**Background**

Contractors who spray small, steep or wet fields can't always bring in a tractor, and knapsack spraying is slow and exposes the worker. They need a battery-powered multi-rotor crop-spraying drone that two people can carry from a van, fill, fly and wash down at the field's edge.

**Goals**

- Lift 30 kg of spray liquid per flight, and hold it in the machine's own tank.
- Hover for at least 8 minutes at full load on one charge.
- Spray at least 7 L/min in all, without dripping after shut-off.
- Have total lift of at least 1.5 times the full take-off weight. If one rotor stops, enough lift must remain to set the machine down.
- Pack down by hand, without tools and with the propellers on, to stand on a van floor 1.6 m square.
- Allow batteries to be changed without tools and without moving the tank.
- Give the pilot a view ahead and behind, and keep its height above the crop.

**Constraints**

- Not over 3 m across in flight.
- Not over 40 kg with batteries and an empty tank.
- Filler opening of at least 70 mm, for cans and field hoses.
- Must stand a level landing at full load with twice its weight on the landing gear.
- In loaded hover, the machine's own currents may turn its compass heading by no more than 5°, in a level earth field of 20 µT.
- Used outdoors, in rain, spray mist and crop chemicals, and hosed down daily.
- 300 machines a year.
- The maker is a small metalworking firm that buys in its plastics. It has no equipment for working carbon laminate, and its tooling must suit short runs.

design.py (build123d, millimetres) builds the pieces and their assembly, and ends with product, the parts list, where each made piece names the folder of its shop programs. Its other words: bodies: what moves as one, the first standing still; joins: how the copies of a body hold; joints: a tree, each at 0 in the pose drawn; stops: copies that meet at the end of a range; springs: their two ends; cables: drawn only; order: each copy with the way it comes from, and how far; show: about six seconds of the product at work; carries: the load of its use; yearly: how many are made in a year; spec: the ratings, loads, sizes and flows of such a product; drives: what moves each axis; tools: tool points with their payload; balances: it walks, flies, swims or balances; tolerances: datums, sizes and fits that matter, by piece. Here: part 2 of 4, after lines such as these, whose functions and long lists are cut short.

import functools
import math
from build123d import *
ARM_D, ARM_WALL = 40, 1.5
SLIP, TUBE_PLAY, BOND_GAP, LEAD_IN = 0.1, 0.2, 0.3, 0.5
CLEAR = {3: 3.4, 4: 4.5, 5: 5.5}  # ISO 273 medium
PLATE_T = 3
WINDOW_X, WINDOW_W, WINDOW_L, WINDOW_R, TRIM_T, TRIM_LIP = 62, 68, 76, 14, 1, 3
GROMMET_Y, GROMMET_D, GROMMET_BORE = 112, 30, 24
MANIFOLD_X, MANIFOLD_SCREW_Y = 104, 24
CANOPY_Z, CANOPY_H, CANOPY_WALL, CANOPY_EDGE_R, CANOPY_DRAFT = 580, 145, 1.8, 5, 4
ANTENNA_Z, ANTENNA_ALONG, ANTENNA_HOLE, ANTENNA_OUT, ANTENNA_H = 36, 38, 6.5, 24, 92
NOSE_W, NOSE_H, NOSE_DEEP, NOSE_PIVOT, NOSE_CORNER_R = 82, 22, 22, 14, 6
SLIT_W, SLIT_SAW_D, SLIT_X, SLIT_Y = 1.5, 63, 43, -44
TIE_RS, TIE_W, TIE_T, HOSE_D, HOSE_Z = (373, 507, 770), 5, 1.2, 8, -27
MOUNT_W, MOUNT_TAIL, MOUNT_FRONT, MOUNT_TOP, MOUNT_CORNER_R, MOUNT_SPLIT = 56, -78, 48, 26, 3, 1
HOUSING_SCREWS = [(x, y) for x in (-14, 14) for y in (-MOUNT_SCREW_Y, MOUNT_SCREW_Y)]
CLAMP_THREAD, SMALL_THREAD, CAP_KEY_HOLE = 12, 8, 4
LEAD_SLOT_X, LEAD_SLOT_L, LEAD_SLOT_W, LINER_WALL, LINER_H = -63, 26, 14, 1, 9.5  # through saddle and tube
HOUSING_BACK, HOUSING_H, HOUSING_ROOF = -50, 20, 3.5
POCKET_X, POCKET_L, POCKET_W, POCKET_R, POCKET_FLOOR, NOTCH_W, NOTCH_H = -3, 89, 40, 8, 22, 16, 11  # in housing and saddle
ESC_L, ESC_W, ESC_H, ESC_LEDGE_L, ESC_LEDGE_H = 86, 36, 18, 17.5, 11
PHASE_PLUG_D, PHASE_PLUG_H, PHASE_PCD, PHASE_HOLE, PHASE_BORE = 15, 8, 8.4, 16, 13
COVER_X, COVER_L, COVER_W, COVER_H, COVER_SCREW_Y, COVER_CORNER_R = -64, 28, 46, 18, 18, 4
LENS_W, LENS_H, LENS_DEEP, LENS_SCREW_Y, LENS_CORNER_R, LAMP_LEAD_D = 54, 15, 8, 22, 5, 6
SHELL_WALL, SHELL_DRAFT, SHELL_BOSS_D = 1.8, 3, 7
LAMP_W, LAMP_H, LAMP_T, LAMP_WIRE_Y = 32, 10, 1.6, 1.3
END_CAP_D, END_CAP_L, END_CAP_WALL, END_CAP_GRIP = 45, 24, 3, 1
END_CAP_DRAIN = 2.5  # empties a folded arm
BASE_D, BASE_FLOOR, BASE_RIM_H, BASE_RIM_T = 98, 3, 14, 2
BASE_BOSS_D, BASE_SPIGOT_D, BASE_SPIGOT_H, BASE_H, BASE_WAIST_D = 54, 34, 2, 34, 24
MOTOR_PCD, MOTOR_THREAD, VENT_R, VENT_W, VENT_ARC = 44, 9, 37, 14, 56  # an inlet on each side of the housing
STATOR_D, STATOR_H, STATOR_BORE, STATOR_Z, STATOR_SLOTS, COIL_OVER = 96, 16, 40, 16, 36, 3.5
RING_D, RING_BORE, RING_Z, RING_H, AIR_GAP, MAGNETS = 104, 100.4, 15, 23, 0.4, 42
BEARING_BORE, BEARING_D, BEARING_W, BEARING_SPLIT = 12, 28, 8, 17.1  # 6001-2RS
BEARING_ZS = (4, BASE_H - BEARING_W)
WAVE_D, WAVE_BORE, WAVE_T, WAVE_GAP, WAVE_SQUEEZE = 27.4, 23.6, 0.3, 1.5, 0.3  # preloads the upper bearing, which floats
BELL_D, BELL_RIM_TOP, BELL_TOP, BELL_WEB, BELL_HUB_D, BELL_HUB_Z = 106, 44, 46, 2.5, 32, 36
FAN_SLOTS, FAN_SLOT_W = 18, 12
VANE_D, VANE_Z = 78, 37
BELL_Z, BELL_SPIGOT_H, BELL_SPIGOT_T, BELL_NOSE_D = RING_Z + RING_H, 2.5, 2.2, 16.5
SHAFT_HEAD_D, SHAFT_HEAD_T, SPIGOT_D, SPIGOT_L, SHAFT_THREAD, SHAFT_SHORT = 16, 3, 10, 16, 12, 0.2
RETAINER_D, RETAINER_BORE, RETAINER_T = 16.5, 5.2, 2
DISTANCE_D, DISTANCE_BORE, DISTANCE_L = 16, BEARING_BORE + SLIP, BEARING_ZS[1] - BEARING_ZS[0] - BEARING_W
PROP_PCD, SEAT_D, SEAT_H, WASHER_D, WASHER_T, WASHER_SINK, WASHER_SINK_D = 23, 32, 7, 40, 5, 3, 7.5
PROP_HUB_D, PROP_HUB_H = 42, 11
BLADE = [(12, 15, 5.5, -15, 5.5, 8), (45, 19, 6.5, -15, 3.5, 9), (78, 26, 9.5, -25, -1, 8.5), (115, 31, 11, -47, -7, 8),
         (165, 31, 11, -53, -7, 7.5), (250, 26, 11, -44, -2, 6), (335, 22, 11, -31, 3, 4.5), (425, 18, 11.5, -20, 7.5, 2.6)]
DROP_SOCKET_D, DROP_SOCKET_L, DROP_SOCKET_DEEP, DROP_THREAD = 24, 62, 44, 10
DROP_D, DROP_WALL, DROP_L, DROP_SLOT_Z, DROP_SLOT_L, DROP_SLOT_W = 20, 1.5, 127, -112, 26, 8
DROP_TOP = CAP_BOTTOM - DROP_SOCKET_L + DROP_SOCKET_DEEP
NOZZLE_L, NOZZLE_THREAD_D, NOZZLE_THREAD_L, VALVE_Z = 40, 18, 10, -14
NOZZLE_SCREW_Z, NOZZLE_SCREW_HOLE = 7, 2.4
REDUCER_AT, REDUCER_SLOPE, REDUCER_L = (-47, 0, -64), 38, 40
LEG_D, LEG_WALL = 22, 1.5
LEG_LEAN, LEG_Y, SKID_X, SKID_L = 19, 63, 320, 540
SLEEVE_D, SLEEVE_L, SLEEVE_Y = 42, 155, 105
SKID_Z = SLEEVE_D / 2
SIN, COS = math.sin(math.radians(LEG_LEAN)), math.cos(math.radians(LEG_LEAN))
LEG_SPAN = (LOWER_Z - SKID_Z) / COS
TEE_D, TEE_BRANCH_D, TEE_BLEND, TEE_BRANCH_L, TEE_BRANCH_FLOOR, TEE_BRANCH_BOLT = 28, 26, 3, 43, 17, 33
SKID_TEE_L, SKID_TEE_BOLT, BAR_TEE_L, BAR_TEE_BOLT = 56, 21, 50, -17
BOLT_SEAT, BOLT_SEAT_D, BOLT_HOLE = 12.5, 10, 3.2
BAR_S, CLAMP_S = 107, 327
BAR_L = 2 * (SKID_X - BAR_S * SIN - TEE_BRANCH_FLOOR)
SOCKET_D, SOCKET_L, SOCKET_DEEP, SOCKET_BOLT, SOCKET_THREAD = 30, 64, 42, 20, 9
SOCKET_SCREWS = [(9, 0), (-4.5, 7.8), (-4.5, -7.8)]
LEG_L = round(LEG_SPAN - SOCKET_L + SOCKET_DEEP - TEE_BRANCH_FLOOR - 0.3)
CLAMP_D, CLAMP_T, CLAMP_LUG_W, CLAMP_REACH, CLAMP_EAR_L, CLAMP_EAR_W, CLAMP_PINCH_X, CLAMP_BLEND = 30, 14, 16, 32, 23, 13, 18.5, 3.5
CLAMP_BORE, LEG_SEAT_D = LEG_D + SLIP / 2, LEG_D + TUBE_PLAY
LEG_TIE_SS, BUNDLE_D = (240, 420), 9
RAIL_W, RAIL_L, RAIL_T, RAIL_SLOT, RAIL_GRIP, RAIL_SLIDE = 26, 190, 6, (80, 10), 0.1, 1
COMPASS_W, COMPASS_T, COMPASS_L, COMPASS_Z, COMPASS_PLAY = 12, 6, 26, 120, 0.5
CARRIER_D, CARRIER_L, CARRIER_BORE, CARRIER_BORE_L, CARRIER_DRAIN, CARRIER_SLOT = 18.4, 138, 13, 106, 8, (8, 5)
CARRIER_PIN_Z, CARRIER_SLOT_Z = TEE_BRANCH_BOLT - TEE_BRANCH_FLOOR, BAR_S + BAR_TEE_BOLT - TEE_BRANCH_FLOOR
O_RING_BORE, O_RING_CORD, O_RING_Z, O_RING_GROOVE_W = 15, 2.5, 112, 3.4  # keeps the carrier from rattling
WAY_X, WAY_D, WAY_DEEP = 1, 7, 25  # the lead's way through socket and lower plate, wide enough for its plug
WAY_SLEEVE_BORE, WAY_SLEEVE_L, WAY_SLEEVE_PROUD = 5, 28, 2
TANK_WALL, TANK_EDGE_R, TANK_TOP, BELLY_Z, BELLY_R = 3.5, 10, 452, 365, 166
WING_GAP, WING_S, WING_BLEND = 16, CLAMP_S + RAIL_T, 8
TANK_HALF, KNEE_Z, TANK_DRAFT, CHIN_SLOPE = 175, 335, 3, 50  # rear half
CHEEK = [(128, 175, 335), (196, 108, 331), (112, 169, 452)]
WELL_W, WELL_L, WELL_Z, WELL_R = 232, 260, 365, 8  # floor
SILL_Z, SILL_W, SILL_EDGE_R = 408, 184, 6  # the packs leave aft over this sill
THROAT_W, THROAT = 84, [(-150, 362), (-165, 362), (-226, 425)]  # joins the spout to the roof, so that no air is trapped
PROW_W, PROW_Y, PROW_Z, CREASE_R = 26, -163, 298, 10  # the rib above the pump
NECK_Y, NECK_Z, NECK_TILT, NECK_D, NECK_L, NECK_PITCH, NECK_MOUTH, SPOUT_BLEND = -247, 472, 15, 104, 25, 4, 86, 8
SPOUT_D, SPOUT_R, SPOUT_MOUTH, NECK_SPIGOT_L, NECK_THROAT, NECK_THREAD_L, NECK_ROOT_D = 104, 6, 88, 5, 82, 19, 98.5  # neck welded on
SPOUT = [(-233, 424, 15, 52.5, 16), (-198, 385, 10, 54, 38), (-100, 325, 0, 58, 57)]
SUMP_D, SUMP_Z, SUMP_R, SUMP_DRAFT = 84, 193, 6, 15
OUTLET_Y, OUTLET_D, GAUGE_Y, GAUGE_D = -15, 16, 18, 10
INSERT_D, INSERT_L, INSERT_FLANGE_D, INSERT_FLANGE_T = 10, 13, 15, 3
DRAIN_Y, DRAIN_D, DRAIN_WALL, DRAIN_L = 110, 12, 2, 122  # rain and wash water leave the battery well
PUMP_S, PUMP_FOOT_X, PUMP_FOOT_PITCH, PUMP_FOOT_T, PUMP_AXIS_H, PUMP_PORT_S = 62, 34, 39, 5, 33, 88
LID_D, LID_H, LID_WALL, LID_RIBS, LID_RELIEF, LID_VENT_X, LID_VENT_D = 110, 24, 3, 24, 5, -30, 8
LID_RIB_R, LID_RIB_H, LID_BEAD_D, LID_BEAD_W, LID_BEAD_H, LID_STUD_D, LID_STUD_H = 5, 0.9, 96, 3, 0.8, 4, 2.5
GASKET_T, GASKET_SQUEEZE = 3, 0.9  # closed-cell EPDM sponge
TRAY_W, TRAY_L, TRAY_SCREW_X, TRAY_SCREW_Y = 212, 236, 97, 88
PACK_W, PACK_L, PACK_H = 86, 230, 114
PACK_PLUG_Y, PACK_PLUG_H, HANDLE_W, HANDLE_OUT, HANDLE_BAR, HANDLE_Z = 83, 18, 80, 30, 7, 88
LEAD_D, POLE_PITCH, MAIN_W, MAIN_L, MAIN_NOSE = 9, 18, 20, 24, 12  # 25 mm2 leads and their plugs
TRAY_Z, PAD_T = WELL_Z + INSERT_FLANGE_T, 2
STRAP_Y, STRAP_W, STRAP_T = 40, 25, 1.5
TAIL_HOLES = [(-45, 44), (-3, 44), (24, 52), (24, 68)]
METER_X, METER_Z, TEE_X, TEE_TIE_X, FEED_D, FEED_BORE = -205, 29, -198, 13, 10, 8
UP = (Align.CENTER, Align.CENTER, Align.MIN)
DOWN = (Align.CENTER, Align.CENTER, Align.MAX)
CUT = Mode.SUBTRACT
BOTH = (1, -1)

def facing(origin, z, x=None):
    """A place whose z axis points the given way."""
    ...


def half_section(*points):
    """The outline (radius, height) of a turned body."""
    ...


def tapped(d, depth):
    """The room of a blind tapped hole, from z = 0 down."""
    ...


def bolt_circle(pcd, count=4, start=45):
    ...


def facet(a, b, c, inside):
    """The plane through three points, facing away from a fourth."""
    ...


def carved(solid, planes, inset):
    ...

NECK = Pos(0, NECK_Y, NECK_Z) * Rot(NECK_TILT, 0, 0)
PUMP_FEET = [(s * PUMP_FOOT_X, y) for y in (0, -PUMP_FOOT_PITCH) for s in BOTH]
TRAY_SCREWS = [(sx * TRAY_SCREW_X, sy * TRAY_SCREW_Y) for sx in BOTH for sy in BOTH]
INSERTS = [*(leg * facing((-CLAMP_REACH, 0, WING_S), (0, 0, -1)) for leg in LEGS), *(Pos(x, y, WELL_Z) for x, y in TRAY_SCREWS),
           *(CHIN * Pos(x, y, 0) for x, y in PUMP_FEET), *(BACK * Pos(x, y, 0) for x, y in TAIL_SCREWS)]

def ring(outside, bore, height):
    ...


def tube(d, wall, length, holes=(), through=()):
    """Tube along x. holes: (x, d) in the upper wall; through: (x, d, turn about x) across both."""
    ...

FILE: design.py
def make_controller_housing():
    """Covers the speed controller, and carries the motor on its roof and the lamp on its front."""
    with BuildPart() as housing:
        with BuildSketch():
            with Locations(((MOUNT_FRONT + HOUSING_BACK) / 2, 0)):
                RectangleRounded(MOUNT_FRONT - HOUSING_BACK, MOUNT_W, MOUNT_CORNER_R)
            Circle((BASE_SPIGOT_D + SLIP) / 2, mode=CUT)
            with Locations(*bolt_circle(MOTOR_PCD)):
                Circle(CLEAR[4] / 2, mode=CUT)
            with Locations((-VENT_R, 0)):
                Circle(PHASE_HOLE / 2, mode=CUT)
        extrude(amount=HOUSING_H)
        with BuildSketch():
            with Locations((POCKET_X, 0)):
                RectangleRounded(POCKET_L, POCKET_W, POCKET_R)
        extrude(amount=HOUSING_H - HOUSING_ROOF, mode=CUT)
        with Locations((HOUSING_BACK, 0, 0)):
            Box(20, NOTCH_W, NOTCH_H, align=UP, mode=CUT)
        with Locations(*[facing((x, y, 0), (0, 0, -1)) for x, y in HOUSING_SCREWS], *[facing((MOUNT_FRONT, s * LENS_SCREW_Y, HOUSING_H / 2), (1, 0, 0)) for s in BOTH]):
            add(tapped(3, SMALL_THREAD + 1), mode=CUT)
        with Locations(facing((MOUNT_FRONT, 0, HOUSING_H / 2), (1, 0, 0))):
            Hole(LAMP_LEAD_D / 2, 12)
    return housing.part


def shell_body(w, l, h, corner, inset=0):
    """The drafted outside of a small moulded cover, or the room within it."""
    with BuildPart() as body:
        with BuildSketch():
            RectangleRounded(w - 2 * inset, l - 2 * inset, corner - inset)
        extrude(amount=h - inset, taper=SHELL_DRAFT)
        fillet(body.edges().group_by(Axis.Z)[-1], 2.3 - inset)
    return body.part


def moulded_cover(w, l, h, corner, screw_y):
    with BuildPart() as room:
        add(shell_body(w, l, h, corner, SHELL_WALL))
        with BuildSketch():
            with Locations((0, screw_y + 5), (0, -screw_y - 5)):
                SlotCenterToCenter(10, SHELL_BOSS_D, rotation=90)
        extrude(amount=h, taper=-1, mode=CUT)
    with BuildPart() as cover:
        add(shell_body(w, l, h, corner))
        add(room.part, mode=CUT)
        with Locations((0, screw_y), (0, -screw_y)):
            Cone(CLEAR[3] / 2 + 0.15, CLEAR[3] / 2, h, align=UP, mode=CUT)
    return cover.part


LENS_SIZE = (LENS_H, LENS_W, LENS_DEEP, LENS_CORNER_R)
COVER_SIZE = (COVER_L, COVER_W, COVER_H, COVER_CORNER_R)


def make_lamp_lens():
    return moulded_cover(*LENS_SIZE, LENS_SCREW_Y)


def make_lead_cover():
    with BuildPart() as cover:
        add(moulded_cover(*COVER_SIZE, COVER_SCREW_Y))
        with BuildSketch(Plane.YZ):
            Trapezoid(NOTCH_W + 2, NOTCH_H - 1, 90 - SHELL_DRAFT, align=(Align.CENTER, Align.MIN))
        extrude(amount=COVER_L, mode=CUT)
    return cover.part


def make_lamp_board():
    with BuildPart() as board:
        Box(LAMP_W, LAMP_H, LAMP_T, align=UP)
    return board.part


def end_cap_body():
    with BuildPart() as body:
        Cone(END_CAP_D / 2, END_CAP_D / 2 - 0.3, END_CAP_L, align=UP)
        fillet(body.edges().sort_by(Axis.Z)[-1], 3)
    return body.part


def make_end_cap():
    with BuildPart() as cap:
        add(end_cap_body())
        Cylinder((ARM_D - END_CAP_GRIP) / 2, END_CAP_L - END_CAP_WALL, align=UP, mode=CUT)
        Hole(END_CAP_DRAIN / 2)
    return cap.part


# ================================================================ motor and propeller
BEARING_SEAT_D = BEARING_D + 0.02  # H7: the lower ring takes the lift and is bonded, the upper one slides
JOURNAL_D = BEARING_BORE + 0.006  # k5
STATOR_SEAT_D = STATOR_BORE - 0.05


def make_motor_base():
    rim, seat, low, high = BASE_D / 2, BEARING_SEAT_D / 2, BEARING_ZS[0] + BEARING_W, BEARING_ZS[1] - WAVE_GAP
    with BuildPart() as base:
        revolve(half_section((seat + 0.4, -BASE_SPIGOT_H), (BASE_SPIGOT_D / 2 - 0.4, -BASE_SPIGOT_H), (BASE_SPIGOT_D / 2, 0.4 - BASE_SPIGOT_H), (BASE_SPIGOT_D / 2, 0),
                             (rim - 1, 0), (rim, 1), (rim, BASE_RIM_H), (rim - BASE_RIM_T, BASE_RIM_H), (rim - BASE_RIM_T, BASE_FLOOR), (BASE_BOSS_D / 2, BASE_FLOOR),
                             (BASE_BOSS_D / 2, STATOR_Z), (STATOR_SEAT_D / 2, STATOR_Z), (STATOR_SEAT_D / 2, BASE_H - 0.5), (STATOR_SEAT_D / 2 - 0.5, BASE_H),
                             (seat + 0.4, BASE_H), (seat, BASE_H - 0.4), (seat, high), (BASE_WAIST_D / 2, high), (BASE_WAIST_D / 2, low), (seat, low), (seat, 0.4 - BASE_SPIGOT_H)))
        with BuildSketch():
            for side in (90, 270):
                SlotArc(Edge.make_circle(VENT_R, start_angle=side - VENT_ARC / 2, end_angle=side + VENT_ARC / 2), VENT_W)
            with Locations((-VENT_R, 0)):
                Circle(PHASE_HOLE / 2)
        extrude(amount=BASE_FLOOR, mode=CUT)
        with Locations(*[facing((x, y, 0), (0, 0, -1)) for x, y in bolt_circle(MOTOR_PCD)]):
            add(tapped(4, MOTOR_THREAD), mode=CUT)
    return base.part


BELL_BORE = BEARING_BORE - 0.02
BELL_SPIGOT_D = RING_BORE - 0.06
BELL_CROWN_D = 40


def make_motor_bell():
    """The vanes between its slots are a radial fan, which draws air up through the windings."""
    spigot, web = BELL_SPIGOT_D / 2, BELL_RIM_TOP - BELL_WEB
    with BuildPart() as bell:
        revolve(half_section((BELL_BORE / 2, BASE_H), (BELL_NOSE_D / 2, BASE_H), (BELL_NOSE_D / 2, BELL_HUB_Z), (BELL_HUB_D / 2, BELL_HUB_Z), (BELL_HUB_D / 2, web),
                             (VANE_D / 2, web), (VANE_D / 2, VANE_Z), (spigot - BELL_SPIGOT_T, VANE_Z), (spigot - BELL_SPIGOT_T, BELL_Z - BELL_SPIGOT_H), (spigot - 0.4, BELL_Z - BELL_SPIGOT_H), (spigot, BELL_Z - BELL_SPIGOT_H + 0.4),
                             (spigot, BELL_Z), (BELL_D / 2, BELL_Z), (BELL_D / 2, BELL_RIM_TOP - 1), (BELL_D / 2 - 1, BELL_RIM_TOP), (BELL_CROWN_D / 2, BELL_TOP),
                             (SHAFT_HEAD_D / 2 + 0.1, BELL_TOP), (SHAFT_HEAD_D / 2 + 0.1, BELL_TOP - SHAFT_HEAD_T), (BELL_BORE / 2 + 0.5, BELL_TOP - SHAFT_HEAD_T), (BELL_BORE / 2, BELL_TOP - SHAFT_HEAD_T - 0.5)))
        with Locations(*bolt_circle(PROP_PCD)):
            Hole(4 / 2)  # M4
        with Locations((0, 0, web)):
            with PolarLocations(BELL_D / 2, FAN_SLOTS):
                Box(BELL_D - VANE_D + FAN_SLOT_W, FAN_SLOT_W, web - BASE_H, align=DOWN, mode=CUT)
    return bell.part


SHAFT_FOOT = BEARING_ZS[0] + SHAFT_SHORT
SHAFT_SECTION = [(SPIGOT_D / 2 - 0.55, BELL_TOP + SPIGOT_L), (SPIGOT_D / 2 - 0.025, BELL_TOP + SPIGOT_L - 0.5), (SPIGOT_D / 2 - 0.025, BELL_TOP - 0.2), (SHAFT_HEAD_D / 2, BELL_TOP - 0.2),
                 (SHAFT_HEAD_D / 2, BELL_TOP - SHAFT_HEAD_T), (JOURNAL_D / 2, BELL_TOP - SHAFT_HEAD_T), (JOURNAL_D / 2, SHAFT_FOOT + 0.5), (JOURNAL_D / 2 - 0.5, SHAFT_FOOT)]


def make_rotor_shaft():
    with BuildPart() as shaft:
        revolve(half_section((0, BELL_TOP + SPIGOT_L), *SHAFT_SECTION, (0, SHAFT_FOOT)))
        with Locations(facing((0, 0, SHAFT_FOOT), (0, 0, -1))):
            add(tapped(5, SHAFT_THREAD), mode=CUT)
    return shaft.part


def make_shaft_retainer():
    return ring(RETAINER_D, RETAINER_BORE, RETAINER_T)


def make_bearing_spacer():
    """Carries the retainer's clamp from one inner ring to the other, past the balls."""
    return ring(DISTANCE_D, DISTANCE_BORE, DISTANCE_L)


def make_wave_washer():
    """It stands on z = 0, and its crests press into the ring above."""
    rise, step = WAVE_GAP + WAVE_SQUEEZE - WAVE_T, (WAVE_D + WAVE_BORE) / 4
    with BuildPart() as washer:
        with BuildSketch(Plane.XZ):
            with BuildLine():
                for lift in (0, WAVE_T):
                    Spline([(n * step / 2, lift + rise * (1 + math.cos(n * math.pi / 2)) / 2) for n in range(-4, 5)], tangents=[(1, 0), (1, 0)])
                for s in BOTH:
                    Line((2 * s * step, rise), (2 * s * step, rise + WAVE_T))
            make_face()
        extrude(amount=WAVE_D, both=True)
        add(ring(WAVE_D, WAVE_BORE, 2 * WAVE_GAP).moved(Pos(0, 0, -WAVE_T)), mode=Mode.INTERSECT)
    return washer.part


def make_propeller_seat():
    with BuildPart() as seat:
        add(ring(SEAT_D, SPIGOT_D, SEAT_H))
        with Locations(*bolt_circle(PROP_PCD)):
            Hole(CLEAR[4] / 2)
    return seat.part


WASHER_BORE, WASHER_CHAMFER = 5, 1.5


def make_hub_washer():
    with BuildPart() as washer:
        add(ring(WASHER_D, WASHER_BORE, WASHER_T))
        chamfer(washer.edges().group_by(Axis.Z)[-1].sort_by(SortBy.RADIUS)[-1], WASHER_CHAMFER)
        with Locations(*[(x, y, WASHER_T) for x, y in bolt_circle(PROP_PCD)]):
            CounterBoreHole(CLEAR[4] / 2, WASHER_SINK_D / 2, WASHER_SINK)
    return washer.part


def make_stator():
    """Wound 96 x 16 stator: spoked core, 36 teeth, a coil on each."""
    with BuildPart() as stator:
        with BuildSketch():
            Circle(34)
            Circle(STATOR_BORE / 2, mode=CUT)
            with PolarLocations(27, 12):
                Circle(3.5, mode=CUT)
            with PolarLocations(40, STATOR_SLOTS):
                Rectangle(16, 3)
            Circle(STATOR_D / 2, mode=Mode.INTERSECT)
        extrude(amount=STATOR_H)
        with Locations((0, 0, STATOR_H / 2)):
            with PolarLocations(40.5, STATOR_SLOTS):
                Box(11, 5.6, STATOR_H + 2 * COIL_OVER)
    return stator.part


def make_magnet_ring():
    inside = STATOR_D / 2 + AIR_GAP
    with BuildPart() as rotor:
        add(ring(RING_D, RING_BORE, RING_H))
        with Locations((0, 0, STATOR_Z - RING_Z)):
            with PolarLocations(inside, MAGNETS):
                Box(RING_BORE / 2 - inside + 0.3, 6, STATOR_H, align=(Align.MIN, Align.CENTER, Align.MIN))
    return rotor.part


def make_bearing_inner():
    return ring(BEARING_SPLIT, BEARING_BORE, BEARING_W)


def make_bearing_outer():
    with BuildPart() as outer:
        add(ring(BEARING_D, BEARING_SPLIT + 0.1, BEARING_W))
        with Locations((0, 0, 0), (0, 0, BEARING_W)):
            Cylinder(11.7, 0.6, mode=CUT)
    return outer.part


def aerofoil(r, lead_y, lead_z, trail_y, trail_z, thick):
    """A cambered section across the blade at radius r."""
    lead, chord = Vector(r, lead_y, lead_z), Vector(0, trail_y - lead_y, trail_z - lead_z)
    rise = Vector(0, chord.Z, -chord.Y).normalized()
    camber = min(r / 150, 1) * 0.035 * chord.length
    half = lambda u: thick * (1.48 * math.sqrt(u) - 0.63 * u - 1.76 * u ** 2 + 1.42 * u ** 3 - 0.51 * u ** 4) + 0.35 * u
    point = lambda u, side: lead + chord * u + rise * (4 * camber * u * (1 - u) + side * half(u))
    stations = (1, 0.75, 0.5, 0.28, 0.12, 0.03)
    points = [*(point(u, 1) for u in stations), lead, *(point(u, -1) for u in reversed(stations))]
    return Face(Wire([Edge.make_spline(points, parameters=list(range(len(points)))), Edge.make_line(points[-1], points[0])]))


def blade_rows(count=18):
    """Rows at even steps of radius, on smooth curves through the given ones."""
    rates = [[(v - u) / (b[0] - a[0]) for u, v in zip(a, b)] for a, b in zip(BLADE, BLADE[1:])]
    slopes = [rates[0], *([2 * p * q / (p + q) if p * q > 0 else 0 for p, q in zip(a, b)] for a, b in zip(rates, rates[1:])), rates[-1]]
    for n in range(count):
        r = BLADE[0][0] + (BLADE[-1][0] - BLADE[0][0]) * n / (count - 1)
        k = max(i for i, row in enumerate(BLADE[:-1]) if row[0] <= r)
        h = BLADE[k + 1][0] - BLADE[k][0]
        t = (r - BLADE[k][0]) / h
        yield [(1 + 2 * t) * (1 - t) ** 2 * a + t * (1 - t) ** 2 * h * p + t * t * (3 - 2 * t) * b + t * t * (t - 1) * h * q
               for a, b, p, q in zip(BLADE[k], BLADE[k + 1], slopes[k], slopes[k + 1])]


@functools.cache
def make_propeller_ccw():
    with BuildPart() as blade:
        loft([aerofoil(*row) for row in blade_rows()])
    with BuildPart() as propeller:
        Cylinder(PROP_HUB_D / 2, PROP_HUB_H, align=UP)
        with PolarLocations(0, 2):
            add(blade.part)
        Hole(SPIGOT_D / 2)
        with Locations(*bolt_circle(PROP_PCD)):
            Hole(4.2 / 2)
    return propeller.part


def make_propeller_cw():
    with BuildPart() as propeller:
        add(make_propeller_ccw())
        mirror(about=Plane.XZ, mode=Mode.REPLACE)
    return propeller.part


# ================================================================ drop tube and nozzle
def make_drop_socket():
    with BuildPart() as socket:
        Cylinder(DROP_SOCKET_D / 2, DROP_SOCKET_L, align=DOWN)
        with Locations((0, 0, -DROP_SOCKET_L)):
            Cylinder((DROP_D + BOND_GAP) / 2, DROP_SOCKET_DEEP, align=UP, mode=CUT)
        chamfer(socket.edges().group_by(Axis.Z)[0], 0.5)
        add(tapped(5, DROP_THREAD), mode=CUT)
    return socket.part


def make_drop_tube():
    with BuildPart() as drop:
        add(tube(DROP_D, DROP_WALL, DROP_L, [(DROP_L - NOZZLE_SCREW_Z, NOZZLE_SCREW_HOLE)]))
        with BuildSketch():
            with Locations((DROP_TOP - DROP_SLOT_Z, 0)):
                SlotOverall(DROP_SLOT_L, DROP_SLOT_W)
        extrude(amount=DROP_D, mode=CUT)
    return drop.part


def make_nozzle_body():
    """Hose barb above, diaphragm anti-drip valve to the side, threaded outlet below."""
    plug, neck = (DROP_D - BOND_GAP) / 2 - DROP_WALL, NOZZLE_THREAD_L - NOZZLE_L
    with BuildPart() as body:
        revolve(half_section((0, 22), (2.4, 22), (2.4, 14), (plug, 14), (plug, 0), (11, 0), (11, -5), (9.5, -5), (9.5, neck + 4), (11.5, neck + 4), (11.5, neck + 1),
                             (NOZZLE_THREAD_D / 2, neck + 1), (NOZZLE_THREAD_D / 2, -NOZZLE_L), (0, -NOZZLE_L)))
        with Locations(facing((0, 0, VALVE_Z), (-1, 0, 0))):
            Cylinder(8, 18, align=UP)
            with Locations((0, 0, 17)):
                Cylinder(13, 12, align=UP)
                Cylinder(7, 21, align=UP)
                with PolarLocations(13, 8):
                    Box(3, 3, 12, align=UP)
        Hole(1.6)
        with Locations(facing((-plug, 0, NOZZLE_SCREW_Z), (-1, 0, 0))):
            Hole(1.7 / 2, 5.5)
    return body.part


TIP_FLANGE_T = 2


def make_nozzle_cap():
    with BuildPart() as cap:
        revolve(half_section((NOZZLE_THREAD_D / 2, NOZZLE_THREAD_L), (14, NOZZLE_THREAD_L), (14, -2), (11, -7), (6.1, -7), (6.1, -TIP_FLANGE_T), (NOZZLE_THREAD_D / 2, -TIP_FLANGE_T)))
        with PolarLocations(14.5, 2, 90):
            with Locations((0, 0, 1)):
                Box(7, 3.5, 16)
        with PolarLocations(14, 6):
            Box(2, 3, NOZZLE_THREAD_L, align=UP)
    return cap.part


def make_fan_tip():
    with BuildPart() as tip:
        revolve(half_section((0.7, -12), (4, -12), (6, -9), (6, -TIP_FLANGE_T), (7.5, -TIP_FLANGE_T), (7.5, 0), (2, 0), (2, -9)))
        with Locations((0, 0, -12)):
            Box(12, 1.2, 3, mode=CUT)
    return tip.part


def make_hose_reducer():
    with BuildPart() as reducer:
        end = REDUCER_L / 2
        revolve(half_section((HOSE_D / 2, end), (7, end), (7, end - 2), (5.5, end - 2), (5.5, end - 4), (7, end - 4), (7, 4), (5, 1), (5, -1), (6, -4), (6, 4 - end),
                             (4.5, 4 - end), (4.5, 2 - end), (6, 2 - end), (6, -end), (3, -end), (3, 0), (HOSE_D / 2, 0)))
    return reducer.part


def make_hose_tie():
    """A cable tie round the arm, with a second loop for the hose."""
    with BuildPart() as tie:
        with BuildSketch(Plane.YZ):
            Circle(ARM_D / 2 + TIE_T)
            with Locations((0, HOSE_Z)):
                Circle(HOSE_D / 2 + TIE_T + 0.2)
                with Locations((0, 5)):
                    Rectangle(5, 4)
                Circle(HOSE_D / 2 + 0.2, mode=CUT)
            Circle(ARM_D / 2, mode=CUT)
        extrude(amount=TIE_W / 2, both=True)
    return tie.part


# ================================================================ landing gear
def tee_bolts(bolt_x, angle):
    return [(bolt_x, 0), (TEE_BRANCH_BOLT * math.cos(math.radians(angle)), TEE_BRANCH_BOLT * math.sin(math.radians(angle)))]


def tee(length, bolt_x, angle):
    """A sleeve along x with a blind branch in the xy plane."""
    branch = facing((0, 0, 0), (math.cos(math.radians(angle)), math.sin(math.radians(angle)), 0), (0, 0, 1))
    with BuildPart() as part:
        Cylinder(TEE_D / 2, length, rotation=(0, 90, -90))
        with Locations(branch):
            Cylinder(TEE_BRANCH_D / 2, TEE_BRANCH_L, align=UP)
        fillet(part.edges().filter_by(GeomType.BSPLINE), TEE_BLEND)
        with Locations(Rot(0, 90, 0)):
            Cylinder(LEG_SEAT_D / 2, length, mode=CUT)
        with Locations(branch * Pos(0, 0, TEE_BRANCH_FLOOR)):
            Cylinder(LEG_SEAT_D / 2, TEE_BRANCH_L, align=UP, mode=CUT)
        chamfer([e for e in part.edges().filter_by(GeomType.CIRCLE) if abs(e.radius - LEG_SEAT_D / 2) < 0.01 and e.arc_center.length > TEE_BRANCH_FLOOR + 1], LEAD_IN)
        with Locations(*tee_bolts(bolt_x, angle)):
            Hole(BOLT_HOLE / 2)
            with Locations(Pos(0, 0, BOLT_SEAT), Rot(180, 0, 0) * Pos(0, 0, BOLT_SEAT)):
                Cylinder(BOLT_SEAT_D / 2, 5, align=UP, mode=CUT)
    return part.part


SKID_TEE = (SKID_TEE_L, SKID_TEE_BOLT, 90)

BAR_TEE = (BAR_TEE_L, BAR_TEE_BOLT, 90 - LEG_LEAN)


def make_skid_tee():
    return tee(*SKID_TEE)


def make_crossbar_tee():
    return tee(*BAR_TEE)


SOCKET_BOLT_S = LEG_SPAN - SOCKET_L + SOCKET_BOLT
LEG_HOLES = [(s - TEE_BRANCH_FLOOR, BOLT_HOLE, turn) for s, turn in ((TEE_BRANCH_BOLT, 0), (BAR_S + BAR_TEE_BOLT, 90), (SOCKET_BOLT_S, 90))]
SKID_HOLES = [(SKID_L / 2 + s * (LEG_Y + SKID_TEE_BOLT), BOLT_HOLE, 0) for s in BOTH]
BAR_HOLES = [(x, BOLT_HOLE, 0) for x in (TEE_BRANCH_BOLT - TEE_BRANCH_FLOOR, BAR_L - TEE_BRANCH_BOLT + TEE_BRANCH_FLOOR)]


def make_leg():
    return tube(LEG_D, LEG_WALL, LEG_L, through=LEG_HOLES)


def make_skid():
    return tube(LEG_D, LEG_WALL, SKID_L, through=SKID_HOLES)


def make_crossbar():
    return tube(LEG_D, LEG_WALL, BAR_L, through=BAR_HOLES)


SLEEVE_WALL = 10.5


def make_skid_sleeve():
    return tube(SLEEVE_D, SLEEVE_WALL, SLEEVE_L)


SOCKET_FACE = Rot(0, LEG_LEAN, 0)


def make_leg_socket():
    """Along z, with its slanted face through the origin."""
    with BuildPart() as socket:
        with Locations((0, 0, -SOCKET_L)):
            Cylinder(SOCKET_D / 2, SOCKET_L + 10, align=UP)
            Cylinder(LEG_SEAT_D / 2, SOCKET_DEEP, align=UP, mode=CUT)
        chamfer(socket.edges().group_by(Axis.Z)[0], 0.5)
        split(bisect_by=Plane(SOCKET_FACE), keep=Keep.BOTTOM)
        with Locations(*[SOCKET_FACE * Pos(x, y, 0) for x, y in SOCKET_SCREWS]):
            add(tapped(4, SOCKET_THREAD), mode=CUT)
        with Locations(SOCKET_FACE * Pos(WAY_X, 0, 0)):
            Hole(WAY_D / 2, WAY_DEEP)
        with Locations(*[facing((0, s * BOLT_SEAT, SOCKET_BOLT - SOCKET_L), (0, s, 0)) for s in BOTH]):
            Hole(BOLT_HOLE / 2, 5)
            Cylinder(BOLT_SEAT_D / 2, 5, align=UP, mode=CUT)
    return socket.part


def make_compass_carrier():
    """Stands on the skid tee's floor, pinned and clocked by that tee's bolt; the crossbar tee's bolt passes through its slot, and water drains down its bore."""
    with BuildPart() as carrier:
        Cylinder(CARRIER_D / 2, CARRIER_L, align=UP)
        chamfer(carrier.edges().filter_by(GeomType.CIRCLE), LEAD_IN)
        with Locations(Rot(180, 0, 0)):
            CounterBoreHole(CARRIER_DRAIN / 2, CARRIER_BORE / 2, CARRIER_BORE_L)
        with BuildSketch(Plane.XY.offset(O_RING_Z)):
            Circle(CARRIER_D / 2)
            Circle(O_RING_BORE / 2, mode=CUT)
        extrude(amount=O_RING_GROOVE_W / 2, both=True, mode=CUT)
        with Locations((0, 0, COMPASS_Z)):
            Box(COMPASS_W + COMPASS_PLAY, COMPASS_T + COMPASS_PLAY, COMPASS_L, align=UP, mode=CUT)
        chamfer(carrier.faces().sort_by(Axis.Z)[-1].inner_wires()[0].edges(), LEAD_IN)
        with BuildSketch(Plane.XZ):
            with Locations((0, CARRIER_SLOT_Z)):
                SlotOverall(*CARRIER_SLOT, rotation=90)
        extrude(amount=CARRIER_D / 2, both=True, mode=CUT)
        with Locations(facing((0, 0, CARRIER_PIN_Z), (1, 0, 0))):
            Hole(CLEAR[3] / 2)
    return carrier.part


def make_tank_clamp():
    with BuildPart() as clamp:
        with BuildSketch() as outline:
            Circle(CLAMP_D / 2)
            with Locations((-CLAMP_REACH / 2, 0)):
                SlotCenterToCenter(CLAMP_REACH, CLAMP_LUG_W)
            Rectangle(CLAMP_EAR_L, CLAMP_EAR_W, align=(Align.MIN, Align.CENTER))
            fillet([v for v in outline.vertices() if abs(math.hypot(v.X, v.Y) - CLAMP_D / 2) < 0.01], CLAMP_BLEND)
            Circle(CLAMP_BORE / 2, mode=CUT)
            Rectangle(CLAMP_EAR_L, SLIT_W, align=(Align.MIN, Align.CENTER), mode=CUT)
            with Locations((-CLAMP_REACH, 0)):
                Circle(CLEAR[5] / 2, mode=CUT)
        extrude(amount=-CLAMP_T)
        with Locations(facing((CLAMP_PINCH_X, 0, -CLAMP_T / 2), (0, -1, 0))):
            Hole(3 / 2)  # M3
            Cylinder(CLEAR[3] / 2, CLAMP_D, align=UP, mode=CUT)
    return clamp.part


def make_tank_rail():
    """Bears the tank's wing along its length; its seats grip the flanges of two bosses."""
    with BuildPart() as rail:
        with BuildSketch():
            RectangleRounded(RAIL_W, RAIL_L, 5)
            with Locations((0, LEG_Y), (0, -LEG_Y)):
                Circle(CLEAR[5] / 2, mode=CUT)
            SlotOverall(*RAIL_SLOT, rotation=90, mode=CUT)
        extrude(amount=RAIL_T)
        with BuildSketch(Plane.XY.offset(RAIL_T)):
            with Locations((0, LEG_Y), (0, -LEG_Y)):
                SlotCenterToCenter(RAIL_SLIDE, INSERT_FLANGE_D - RAIL_GRIP, rotation=90)
        extrude(amount=-INSERT_FLANGE_T, mode=CUT)
    return rail.part


# ================================================================ tank
def beside_leg(s, gap):
    """The point (x, z) at s along a right-hand leg, gap inside its axis."""
    return SKID_X - s * SIN - gap * COS, SKID_Z + s * COS - gap * SIN


@functools.cache
def tank_core():
    """Wings on a round belly, with its faces cut, the spout's throat and the rib, one edge radius under size."""
    inset, top = TANK_EDGE_R, TANK_TOP - TANK_EDGE_R
    tip, armpit = beside_leg(WING_S + inset, WING_GAP + inset), beside_leg(WING_S + inset, 90)
    wing = [armpit, tip, (tip[0] - (top - tip[1]) * SIN / COS, top)]
    with BuildPart() as core:
        with BuildSketch(Plane.XZ) as outline:
            Polygon(*wing, *[(-x, z) for x, z in reversed(wing)], align=None)
            with Locations((0, BELLY_Z)):
                Circle(BELLY_R - inset)
            split(bisect_by=Plane((0, top, 0), z_dir=(0, 1, 0)), keep=Keep.BOTTOM)
            fillet([v for v in outline.vertices() if v.Y < tip[1] - 1 and abs(v.X) > 100], WING_BLEND + inset)
        extrude(amount=TANK_HALF + 20, both=True)
    inside, planes = (0, 0, BELLY_Z), []
    for sy in BOTH:
        for lean, rise in ((math.tan(math.radians(TANK_DRAFT)), 1), (1, -math.tan(math.radians(CHIN_SLOPE)))):
            planes.append(facet((0, sy * TANK_HALF, KNEE_Z), (1, sy * TANK_HALF, KNEE_Z), (0, sy * (TANK_HALF - lean), KNEE_Z + rise), inside))
        planes += [facet(*[(sx * x, sy * y, z) for x, y, z in CHEEK], inside) for sx in BOTH]
    with BuildPart() as whole:
        add(carved(core.solid(), planes, inset))
        with BuildSketch(Plane.YZ):
            Polygon(*THROAT, (THROAT[-1][0], top), (THROAT[0][0], top), align=None)
        extrude(amount=THROAT_W / 2 - inset, both=True)
        with Locations((0, PROW_Y + inset, PROW_Z + inset)):
            Box(PROW_W - 2 * inset, 40, 30, align=(Align.CENTER, Align.MIN, Align.MIN))
    return whole.solid()


def spout(inset):
    """Sweeps from under the filler neck into the tank's front."""
    sections = [Plane(NECK * Pos(0, 0, -NECK_L - inset)) * Face(Wire.make_ellipse(SPOUT_D / 2 - inset, SPOUT_D / 2 - inset))]
    for y, z, tilt, r, slope in SPOUT:
        sections.append(Plane(Pos(0, y, z) * Rot(tilt, 0, 0)) * Face(Wire.make_ellipse(r - inset, r - inset / math.cos(math.radians(slope)))))
    with BuildPart() as part:
        loft(sections)
        fillet(part.faces().sort_by(Axis.Z)[-1].edges(), SPOUT_R - inset)
        split(bisect_by=Plane.XZ.offset(WELL_L / 2 + WELL_R + TANK_EDGE_R))
    return part.part


def well(inset):
    with BuildPart() as part:
        with BuildSketch(Plane.XY.offset(WELL_Z - inset)):
            Rectangle(WELL_W + 2 * inset, WELL_L + 2 * inset)
        extrude(amount=PACK_H, taper=-TANK_DRAFT)
        fillet(part.edges().filter_by_position(Axis.Z, 0, TANK_TOP), WELL_R + inset)
    return part.part


def sill(inset):
    """The gap in the rear wall of the well."""
    high = TANK_TOP + TANK_EDGE_R - SILL_Z
    with BuildPart() as part:
        with BuildSketch(Plane.XZ.offset(-PACK_L / 2)) as gap:
            with Locations((0, SILL_Z - inset)):
                Trapezoid(SILL_W + 2 * inset + 2 * high * math.tan(math.radians(TANK_DRAFT)), high, 90 - TANK_DRAFT, rotation=180, align=(Align.CENTER, Align.MAX))
            fillet(gap.vertices().group_by(Axis.Y)[0], WELL_R + inset)
        extrude(amount=-TANK_HALF)
    return part.part


def sump(inset):
    with BuildPart() as part:
        with Locations((0, 0, SUMP_Z + inset)):
            Cone(SUMP_D / 2 - inset, SUMP_D / 2 - inset + 30 * math.tan(math.radians(SUMP_DRAFT)), 30, align=UP)
        fillet(part.edges().sort_by(Axis.Z)[0], SUMP_R - inset)
    return part.part


def creases(solid):
    """The edges at which two faces meet at an angle."""
    sides = [(face, face.edges()) for face in solid.faces()]
    normals = lambda edge: [face.normal_at(edge @ 0.5) for face, edges in sides if edge in edges]
    return [edge for edge in solid.edges() if normals(edge)[0].dot(normals(edge)[-1]) < 0.999]


@functools.cache
def tank_body(inset=0):
    """The tank's outside, or the room within it."""
    with BuildPart() as body:
        add(tank_core().offset_3d([], TANK_EDGE_R - inset))
        fillet(creases(body.solid()), CREASE_R + inset)
        add(sump(inset))
        add(well(inset), mode=CUT)
        funnel = body.faces().filter_by(GeomType.CONE).sort_by(Axis.Z)[0]
        fillet(funnel.edges().filter_by(GeomType.BSPLINE), SUMP_R + inset)
        rim = body.faces().filter_by(Plane.XY).sort_by(Axis.Z)[-1]
        fillet(rim.inner_wires()[0].edges(), WELL_R - inset)
        gap = sill(inset)
        add(gap, mode=CUT)
        fillet([e for e in body.edges() if gap.shell().distance_to(e @ 0.5) < 0.001 and abs((e % 0).Y * (e % 1).Y) < 0.999], SILL_EDGE_R - inset)
        add(spout(inset))
        fillet(body.edges(Select.NEW), SPOUT_BLEND + inset)
    return body.part


def make_tank():
    with BuildPart() as tank:
        add(tank_body())
        add(tank_body(TANK_WALL), mode=CUT)
        with Locations(NECK * Pos(0, 0, -NECK_L)):
            Hole(SPOUT_MOUTH / 2, TANK_WALL + 1)
        with Locations(*INSERTS):
            Hole(INSERT_D / 2, TANK_WALL + 2)
        for y, d in ((OUTLET_Y, OUTLET_D), (GAUGE_Y, GAUGE_D)):
            with Locations((0, y, SUMP_Z)):
                Hole(d / 2, TANK_WALL + 2)
        with Locations((0, DRAIN_Y, WELL_Z)):
            Hole(DRAIN_D / 2, DRAIN_L)
    return tank.part


def make_well_drain():
    return tube(DRAIN_D, DRAIN_WALL, DRAIN_L)


NECK_OUTSIDE = [(NECK_ROOT_D / 2, 0), (NECK_D / 2, (NECK_ROOT_D - NECK_D) / 2), (NECK_D / 2, -NECK_THREAD_L), (NECK_ROOT_D / 2, -NECK_THREAD_L), (NECK_ROOT_D / 2, -NECK_L),
                (SPOUT_MOUTH / 2, -NECK_L), (SPOUT_MOUTH / 2, LEAD_IN - NECK_L - NECK_SPIGOT_L), (SPOUT_MOUTH / 2 - LEAD_IN, -NECK_L - NECK_SPIGOT_L)]
NECK_INSIDE = [(NECK_MOUTH / 2, 0), (NECK_MOUTH / 2, 3 - NECK_THREAD_L), (NECK_THROAT / 2, 3 - NECK_L)]


def make_filler_neck():
    with BuildPart() as neck:
        revolve(half_section(*NECK_OUTSIDE, (NECK_THROAT / 2, -NECK_L - NECK_SPIGOT_L), *reversed(NECK_INSIDE)))  # thread 104 x 4
    return neck.part


def lid_body():
    """The cap's ribbed outside; the gasket's seat is at z = 0."""
    with BuildPart() as body:
        with Locations((0, 0, LID_WALL - LID_H)):
            Cone(LID_D / 2, LID_D / 2 - 0.25, LID_H, align=UP)
        fillet(body.edges().sort_by(Axis.Z)[-1], 3)
        with Locations((0, 0, LID_WALL - LID_H)):
            with PolarLocations(LID_D / 2 + LID_RIB_H - LID_RIB_R, LID_RIBS):
                Cone(LID_RIB_R, LID_RIB_R - 0.25, LID_H - 5, align=UP)
        with Locations((0, 0, LID_WALL)):
            add(revolve(half_section(*[(LID_BEAD_D / 2 + s * (LID_BEAD_W / 2 - z), z) for s, z in ((-1, 0), (1, 0), (1, LID_BEAD_H), (-1, LID_BEAD_H))]), mode=Mode.PRIVATE))
            Cone(LID_STUD_D / 2, LID_STUD_D / 2 - LID_BEAD_H, LID_BEAD_H, align=UP)
            with Locations((-LID_VENT_X, 0)):
                Cone(LID_STUD_D / 2, LID_STUD_D / 2 - 0.2, LID_STUD_H, align=UP)
    return body.part


def make_tank_cap():
    with BuildPart() as cap:
        add(lid_body())
        Cylinder(NECK_D / 2, LID_H, align=DOWN, mode=CUT)  # thread 104 x 4
        with Locations((LID_VENT_X, 0, 0)):
            Hole(LID_VENT_D / 2)
    return cap.part


def make_cap_gasket():
    return ring(NECK_D + 0.08, NECK_MOUTH, GASKET_T)


def make_vent_plug():
    with BuildPart() as plug:
        stem = LID_VENT_D / 2 + 0.15
        revolve(half_section((2, -7), (stem - 1, -7), (stem + 0.8, -LID_WALL), (stem, -LID_WALL), (stem, 0), (10, 0), (10, 2), (5, 3), (4, 6), (2, 6)))
        with BuildSketch():
            with Locations(Rot(0, 0, 35) * Pos(15, 0)):
                SlotOverall(18, 7)
        extrude(amount=1.5)
    return plug.part


def make_battery_tray():
    with BuildPart() as tray:
        with BuildSketch():
            RectangleRounded(TRAY_W, TRAY_L, 8)
            with Locations(*TRAY_SCREWS):
                Circle(CLEAR[5] / 2, mode=CUT)
            with GridLocations(2 * PACK_W + 40, 2 * STRAP_Y, 2, 2):
                RectangleRounded(40, STRAP_W + 8, 3, mode=CUT)
            add(tray_windows(), mode=CUT)
        extrude(amount=PLATE_T)
    return tray.part


def tray_windows():
    with BuildSketch() as windows:
        with GridLocations(PACK_W, 2 * STRAP_Y, 2, 3):
            RectangleRounded(56, 44, 8)
    return windows.sketch


def make_battery_pad():
    with BuildPart() as pad:
        with BuildSketch():
            RectangleRounded(2 * PACK_W, PACK_L, 6)
            add(tray_windows(), mode=CUT)
        extrude(amount=PAD_T)
    return pad.part


# ================================================================ bought units
def make_tank_insert():
    with BuildPart() as insert:
        revolve(half_section((0, -INSERT_L), (INSERT_D / 2, -INSERT_L), (INSERT_D / 2, 0), (INSERT_FLANGE_D / 2, 0), (INSERT_FLANGE_D / 2, INSERT_FLANGE_T),
                             (2.5, INSERT_FLANGE_T), (2.5, 2 - INSERT_L), (0, 2 - INSERT_L)))
    return insert.part


def pole_section(inset=0):
    """A two-pole plug along y; its one round end is the key."""
    with BuildSketch() as outline:
        Rectangle(MAIN_W - 2 * inset, MAIN_W + POLE_PITCH - 2 * inset)
        fillet(outline.vertices().group_by(Axis.Y)[0], MAIN_W / 2 - 1 - inset)
        fillet(outline.vertices().group_by(Axis.Y)[-1], 4 - inset)
    return outline.sketch


def make_battery():
    """With its socket on top and a pull handle behind."""
    with BuildPart() as pack:
        Box(PACK_W, PACK_L, PACK_H, align=UP)
        fillet(pack.edges().filter_by(Axis.Y), 3)
        for s in BOTH:
            with BuildSketch(Plane((0, s * PACK_L / 2, PACK_H - 34), x_dir=(1, 0, 0), z_dir=(0, s, 0))):
                RectangleRounded(PACK_W - 14, 48, 18)
            extrude(amount=-3, mode=CUT)
        with Locations((0, 0, PACK_H)):
            Box(PACK_W - 24, PACK_L - 24, 1, align=DOWN, mode=CUT)
        with BuildSketch(Plane.XY.offset(HANDLE_Z)):
            with Locations((0, PACK_L / 2)):
                RectangleRounded(HANDLE_W, 2 * HANDLE_OUT, 12)
                RectangleRounded(HANDLE_W - 2 * HANDLE_BAR, 2 * (HANDLE_OUT - HANDLE_BAR), 5, mode=CUT)
        extrude(amount=2 * HANDLE_BAR)
        with Locations((0, PACK_PLUG_Y, PACK_H - 1)):
            add(extrude(pole_section(2), -MAIN_NOSE, mode=Mode.PRIVATE), mode=CUT)
    return pack.part


def make_battery_strap():
    stack = PLATE_T + PAD_T + PACK_H
    with BuildPart() as strap:
        with BuildSketch(Plane.XZ):
            with Locations((0, stack / 2)):
                RectangleRounded(2 * (PACK_W + STRAP_T), stack + 2 * STRAP_T, STRAP_T + 0.5)
                Rectangle(2 * PACK_W, stack, mode=CUT)
        extrude(amount=STRAP_W / 2, both=True)
    return strap.part


PUMP_SHAFT = facing((0, 0, PUMP_AXIS_H), (0, -1, 0), (1, 0, 0))
PORT_X = 25


def make_pump_case():
    """Diaphragm pump on four feet: motor above, head with its two ports below."""
    with BuildPart() as pump:
        with BuildSketch():
            with Locations((0, -PUMP_FOOT_PITCH / 2)):
                Rectangle(40, PUMP_FOOT_PITCH + 16)
            with Locations((0, 0), (0, -PUMP_FOOT_PITCH)):
                SlotCenterToCenter(2 * PUMP_FOOT_X, 17)
            with Locations(*PUMP_FEET):
                Circle(CLEAR[5] / 2, mode=CUT)
        extrude(amount=PUMP_FOOT_T)
        with Locations((0, -PUMP_FOOT_PITCH / 2, 0)):
            Box(30, PUMP_FOOT_PITCH, 16, align=UP)
        with Locations(PUMP_SHAFT):
            add(revolve(half_section((0, -4), (21, -4), (24, -1), (24, 58), (26.5, 60), (26.5, 74), (0, 74)), mode=Mode.PRIVATE))
            with Locations((0, 0, 74)):
                Box(2 * PORT_X, 50, 26, align=UP)
                Box(34, 38, 40, align=UP)
                with GridLocations(42, 42, 2, 2):
                    Cylinder(3, 29, align=UP)
            with Locations((0, 0, -4)):
                with PolarLocations(12, 3, 90):
                    Box(6, 9, 2, align=UP, mode=CUT)
            add(revolve(half_section((0, -5), (2, -5), (2, 0), (4.05, 0), (4.05, 5), (17.5, 5), (17.5, 52), (4.05, 52), (4.05, 60), (13, 60), (13, 72), (0, 72)), mode=Mode.PRIVATE), mode=CUT)
        with Locations(facing((0, -PUMP_PORT_S, PUMP_AXIS_H), (1, 0, 0))):
            Hole(FEED_BORE / 2)
    return pump.part


def make_pump_rotor():
    """Armature, shaft and the eccentric that works the diaphragm."""
    with BuildPart() as rotor:
        revolve(half_section((0, 0.1), (4, 0.1), (4, 7), (9, 7), (9, 14), (17, 14), (17, 50), (4, 50), (4, 70), (0, 70)))
        with Locations((1.5, 0, 62)):
            Cylinder(10, 8, align=UP)
    return rotor.part


def make_pump_port():
    with BuildPart() as port:
        add(ring(20, FEED_D, 18))
        chamfer(port.edges().group_by(Axis.Z)[-1].sort_by(SortBy.RADIUS)[-1], 2)
        with PolarLocations(10, 6):
            Box(2, 2.5, 15, align=UP)
    return port.part


OUTLET_DROP = 20


def make_tank_outlet():
    """Spin-welded elbow with a strainer basket that stands in the sump."""
    with BuildPart() as outlet:
        revolve(half_section((0, 26), (OUTLET_D / 2 - 1, 26), (OUTLET_D / 2, 0), (15, 0), (15, -4), (10, -4), (10, -OUTLET_DROP - 9), (0, -OUTLET_DROP - 9)))
        with Locations(facing((0, 0, -OUTLET_DROP), (1, 0, 0))):
            Cylinder(9, 28, align=UP)
            Cylinder(FEED_D / 2, 28, align=UP, mode=CUT)
        with Locations((0, 0, -OUTLET_DROP - 5)):
            Cylinder(5, OUTLET_DROP + 29, align=UP, mode=CUT)
        with Locations((0, 0, TANK_WALL + 10)):
            with PolarLocations(0, 3):
                Box(OUTLET_D + 2, 3, 20, mode=CUT)
    return outlet.part


def make_level_gauge():
    with BuildPart() as gauge:
        revolve(half_section((0, 6), (GAUGE_D / 2, 6), (GAUGE_D / 2, 0), (12, 0), (12, -4), (9, -4), (9, -20), (0, -20)))
    return gauge.part


def make_flow_meter():
    """Turbine meter with push-in ports along y, on a clip round the crossbar, which lies along x."""
    with BuildPart() as meter:
        with Locations((0, 0, METER_Z)):
            Cylinder(17, 20)
            Cylinder(11, 26)
            with PolarLocations(17, 4, 45):
                Cylinder(3.5, 20)
            Cylinder(7.5, 56, rotation=(90, 0, 0))
            Cylinder(FEED_D / 2, 56, rotation=(90, 0, 0), mode=CUT)
        Box(10, 10, METER_Z - 10, align=UP)
        Cylinder(LEG_D / 2 + 2, 10, rotation=(0, 90, 0))
        Cylinder(LEG_D / 2, 12, rotation=(0, 90, 0), mode=CUT)
    return meter.part


HOSE_TEE_D = 16
HOSE_TEE_Z = (LEG_D + HOSE_TEE_D) / 2


def make_hose_tee():
    with BuildPart() as part:
        Cylinder(HOSE_TEE_D / 2, 46, rotation=(0, 90, 0))
        Cylinder(6.5, 54, rotation=(0, 90, 0))
        with Locations(Rot(90, 0, 0)):
            Cylinder(7.5, 26, align=UP)
            Cylinder(FEED_D / 2, 26, align=UP, mode=CUT)
        Cylinder(HOSE_D / 2, 54, rotation=(0, 90, 0), mode=CUT)
    return part.part


def gear_tie(*bundles):
    """A cable tie round a tube of the landing gear along x, and round bundles (side, diameter) that lie on it along z."""
    with BuildPart() as tie:
        with BuildSketch(Plane.YZ):
            for grow, mode in ((TIE_T, Mode.ADD), (0, CUT)):
                Circle(LEG_D / 2 + grow, mode=mode)
                for side, d in bundles:
                    z, lean = side * (LEG_D + d) / 2, math.asin((LEG_D - d) / (LEG_D + d))
                    flank = [((r + grow) * math.cos(lean), at + side * (r + grow) * math.sin(lean)) for r, at in ((LEG_D / 2, 0), (d / 2, z))]
                    with Locations((0, z)):
                        Circle(d / 2 + grow, mode=mode)
                    Polygon(*[*flank, *[(-u, v) for u, v in reversed(flank)]][::side], align=None, mode=mode)
        extrude(amount=2, both=True)
    return tie.part


def make_tee_tie():
    return gear_tie((1, HOSE_TEE_D))


def make_leg_tie():
    return gear_tie((1, BUNDLE_D), (-1, BUNDLE_D))


MANIFOLD_DROP = 14
MANIFOLD_PORTS = [(1, 0), (0, -1), (0, 1)]


def make_manifold():
    """Hangs under the lower plate: an inlet below, three outlets, and a float bleed valve."""
    with BuildPart() as manifold:
        with BuildSketch():
            SlotCenterToCenter(2 * MANIFOLD_SCREW_Y, 12, rotation=90)
            with Locations((0, MANIFOLD_SCREW_Y), (0, -MANIFOLD_SCREW_Y)):
                Circle(CLEAR[3] / 2, mode=CUT)
        extrude(amount=-4)
        Cylinder(10, 2 * MANIFOLD_DROP + 4, align=DOWN)
        with Locations((11, 11, -6)):
            Cylinder(7.5, 24, align=DOWN)
        ports = [facing((0, 0, -MANIFOLD_DROP), (x, y, 0)) for x, y in MANIFOLD_PORTS]
        with Locations(*ports):
            Cylinder(7, 18, align=UP)
        with Locations(*ports, facing((0, 0, 5 - MANIFOLD_DROP), (0, 0, -1))):
            Cylinder(HOSE_D / 2, 26, align=UP, mode=CUT)
    return manifold.part


def grommet(hole, bore, panel, lip):
    out = hole / 2
    with BuildPart() as part:
        revolve(half_section((bore / 2, -lip), (out + lip, -lip), (out + lip, 0), (out, 0), (out, panel), (out + lip, panel), (out + lip, panel + lip), (bore / 2, panel + lip)))
    return part.part


def make_grommet():
    return grommet(GROMMET_D, GROMMET_BORE, PLATE_T, 2)


def make_edge_trim():
    """Rubber channel round a window of the top plate."""
    with BuildPart() as trim:
        for grow, z, height, mode in ((TRIM_LIP, -TRIM_T, TRIM_T, Mode.ADD), (0, 0, PLATE_T, Mode.ADD), (TRIM_LIP, PLATE_T, TRIM_T, Mode.ADD), (-TRIM_T, -TRIM_T, PLATE_T + 2 * TRIM_T, CUT)):
            with BuildSketch(Plane.XY.offset(z)):
                RectangleRounded(WINDOW_W + 2 * grow, WINDOW_L + 2 * grow, WINDOW_R + grow)
            extrude(amount=height, mode=mode)
    return trim.part


def make_phase_grommet():
    return grommet(PHASE_HOLE, PHASE_BORE, HOUSING_ROOF + BASE_FLOOR, 0.8)


def make_slot_liner():
    """A short sleeve, pressed oval, that lines the slots of saddle and tube."""
    with BuildPart() as liner:
        with BuildSketch():
            SlotOverall(LEAD_SLOT_L + 0.15, LEAD_SLOT_W + 0.15)
            SlotOverall(LEAD_SLOT_L - 2 * LINER_WALL, LEAD_SLOT_W - 2 * LINER_WALL, mode=CUT)
        extrude(amount=-LINER_H)
    return liner.part


def make_lead_sleeve():
    return ring(LAMP_LEAD_D + 0.15, 4.4, MOUNT_FRONT - POCKET_X - POCKET_L / 2 - 1.5)


def make_way_sleeve():
    return ring(WAY_D + 0.15, WAY_SLEEVE_BORE, WAY_SLEEVE_L)


def module_case(w, l, h, corner=3, sockets=()):
    """A cased electronic module, standing on z = 0; sockets: the mouths of its keyed sockets, which stand out to w and l."""
    out = SOCKET_OUT * bool(sockets)
    with BuildPart() as case:
        with BuildSketch():
            RectangleRounded(w - 2 * out, l - 2 * out, corner)
        extrude(amount=h)
        chamfer(case.edges().group_by(Axis.Z)[-1], 1)
        for x, y, z in sockets:
            with Locations(facing((x, y, z), (x, 0, 0) if abs(x) == w / 2 else (0, y, 0), (0, 0, 1))):
                Box(4.5, 5, out + corner, align=DOWN)
    return case.part


def phase_nose(grip=0):
    """The keyed nose of the phase plug, from z = 0 down."""
    with BuildPart() as nose:
        Cylinder(PHASE_PLUG_D / 2 - 1 + grip, PHASE_PLUG_H, align=DOWN)
        split(bisect_by=Plane.YZ.offset(2 - PHASE_PLUG_D / 2 - grip))
    return nose.part


def make_speed_controller():
    """The motor's socket lies in a ledge at the rear."""
    with BuildPart() as controller:
        add(module_case(ESC_L, ESC_W, ESC_H))
        with Locations((-ESC_L / 2, 0, ESC_LEDGE_H)):
            Box(2 * ESC_LEDGE_L, ESC_L, ESC_H, align=UP, mode=CUT)
        with Locations((-VENT_R - POCKET_X, 0, ESC_LEDGE_H)):
            add(phase_nose(), mode=CUT)
    return controller.part


def make_phase_plug():
    with BuildPart() as plug:
        Cylinder(PHASE_PLUG_D / 2, PHASE_PLUG_H, align=UP)
        add(phase_nose(0.02))
    return plug.part


SOCKET_OUT = 2.5
CONTROLLER_SOCKETS = [(8, -29, 8), (0, 29, 9), *((s * 22, y, z) for s in BOTH for y, z in ((-24, 13), (-18, 8), (-12, 8), (-6, 8), (4, 5), (10, 13), (16, 7), (22, 13)))]


def make_flight_controller():
    return module_case(44, 58, 17, sockets=CONTROLLER_SOCKETS)


def make_power_module():
    return module_case(44, 54, 14, sockets=[(8, 27, 8), (22, 6, 7)])


def make_receiver():
    return module_case(26, 44, 12, sockets=[(-13, 0, 7), (0, -22, 6), (0, 22, 6)])


def make_pump_driver():
    return module_case(28, 46, 13, sockets=[(-14, y, 7) for y in (-14, 0, 14)])


def make_obstacle_radar():
    return module_case(70, 25, 30, sockets=[(28, 12.5, 14)])


MAST_H = 10


def make_satellite_unit():
    with BuildPart() as unit:
        revolve(half_section((0, 0), (14, 0), (14, 3), (5, 3), (5, MAST_H), (22, MAST_H), (22, MAST_H + 10), (18, MAST_H + 14), (0, MAST_H + 14)))
    return unit.part


def make_compass():
    return module_case(COMPASS_W, COMPASS_T, COMPASS_L, 1.5)


def make_terrain_radar():
    with BuildPart() as radar:
        add(module_case(56, 56, 18, 6))
        with Locations(*[((x - (TAIL_HOLES[0][0] + TAIL_HOLES[1][0]) / 2), 0) for x, _ in TAIL_HOLES[:2]]):
            Hole(3 / 2, SMALL_THREAD)  # M3
    return radar.part


CAMERA_PIVOT = (34, 60, -17)


def make_camera_servo():
    """Hangs under the shelf, in the shelf's frame."""
    x, y, z = CAMERA_PIVOT
    with BuildPart() as servo:
        with Locations((x - 10, y, 0)):
            Box(20, 26, 28, align=DOWN)
        with Locations(*[(hx, hy, 0) for hx, hy in TAIL_HOLES[2:]]):
            Hole(3 / 2, SMALL_THREAD)  # M3
        with Locations(facing(CAMERA_PIVOT, (1, 0, 0))):
            Hole(3.05, 8)
    return servo.part


def make_servo_output():
    with BuildPart() as output:
        Cylinder(3, 15.6, rotation=(0, 90, 0))
    return output.part


def make_rear_camera():
    with BuildPart() as camera:
        with Locations((11.5, 0, 0)):
            Box(21, 20, 20)
            fillet(camera.edges().filter_by(Axis.X), 4)
            with Locations(Rot(-90, 0, 0)):
                Cylinder(6.5, 15, align=UP)
        Cylinder(2.98, 15.6, rotation=(0, 90, 0), mode=CUT)  # 25-tooth spline
    return camera.part


def make_nose_camera():
    """A lens between two searchlights."""
    with BuildPart() as camera:
        Box(NOSE_W, NOSE_H - 4, 16)
        fillet(camera.edges().filter_by(Axis.X), 3)
        with Locations((-31, 0, 0), (0, 0, 0), (31, 0, 0)):
            Cylinder(7.5, 10, align=UP)
            with Locations((0, 0, 9)):
                Cylinder(6, 1, align=UP, mode=CUT)
        with Locations(*[facing((s * NOSE_W / 2, 0, 0), (s, 0, 0)) for s in BOTH]):
            Hole(3 / 2, SMALL_THREAD)  # M3
    return camera.part


def make_searchlight():
    with BuildPart() as lens:
        Cylinder(6, 2, align=UP)
        fillet(lens.edges().sort_by(Axis.Z)[-1], 1)
    return lens.part


def make_antenna():
    """SMA bulkhead stub, elbow and rod."""
    with BuildPart() as antenna:
        Cylinder(6.35 / 2, CANOPY_WALL + 4, align=DOWN)
        Cylinder(4.5, ANTENNA_OUT + 4, align=UP)
        with Locations(Pos(0, -4.5, ANTENNA_OUT) * Rot(CANOPY_DRAFT - 90, 0, 0)):
            Cone(4.8, 3.6, ANTENNA_H, align=UP)
    return antenna.part


def hexagon(flats, bore, height):
    with BuildPart() as nut:
        with BuildSketch():
            RegularPolygon(flats / 2, 6, major_radius=False)
            Circle(bore / 2, mode=CUT)
        extrude(amount=height)
    return nut.part


def make_antenna_nut():
    return hexagon(8, 6.35, 2)
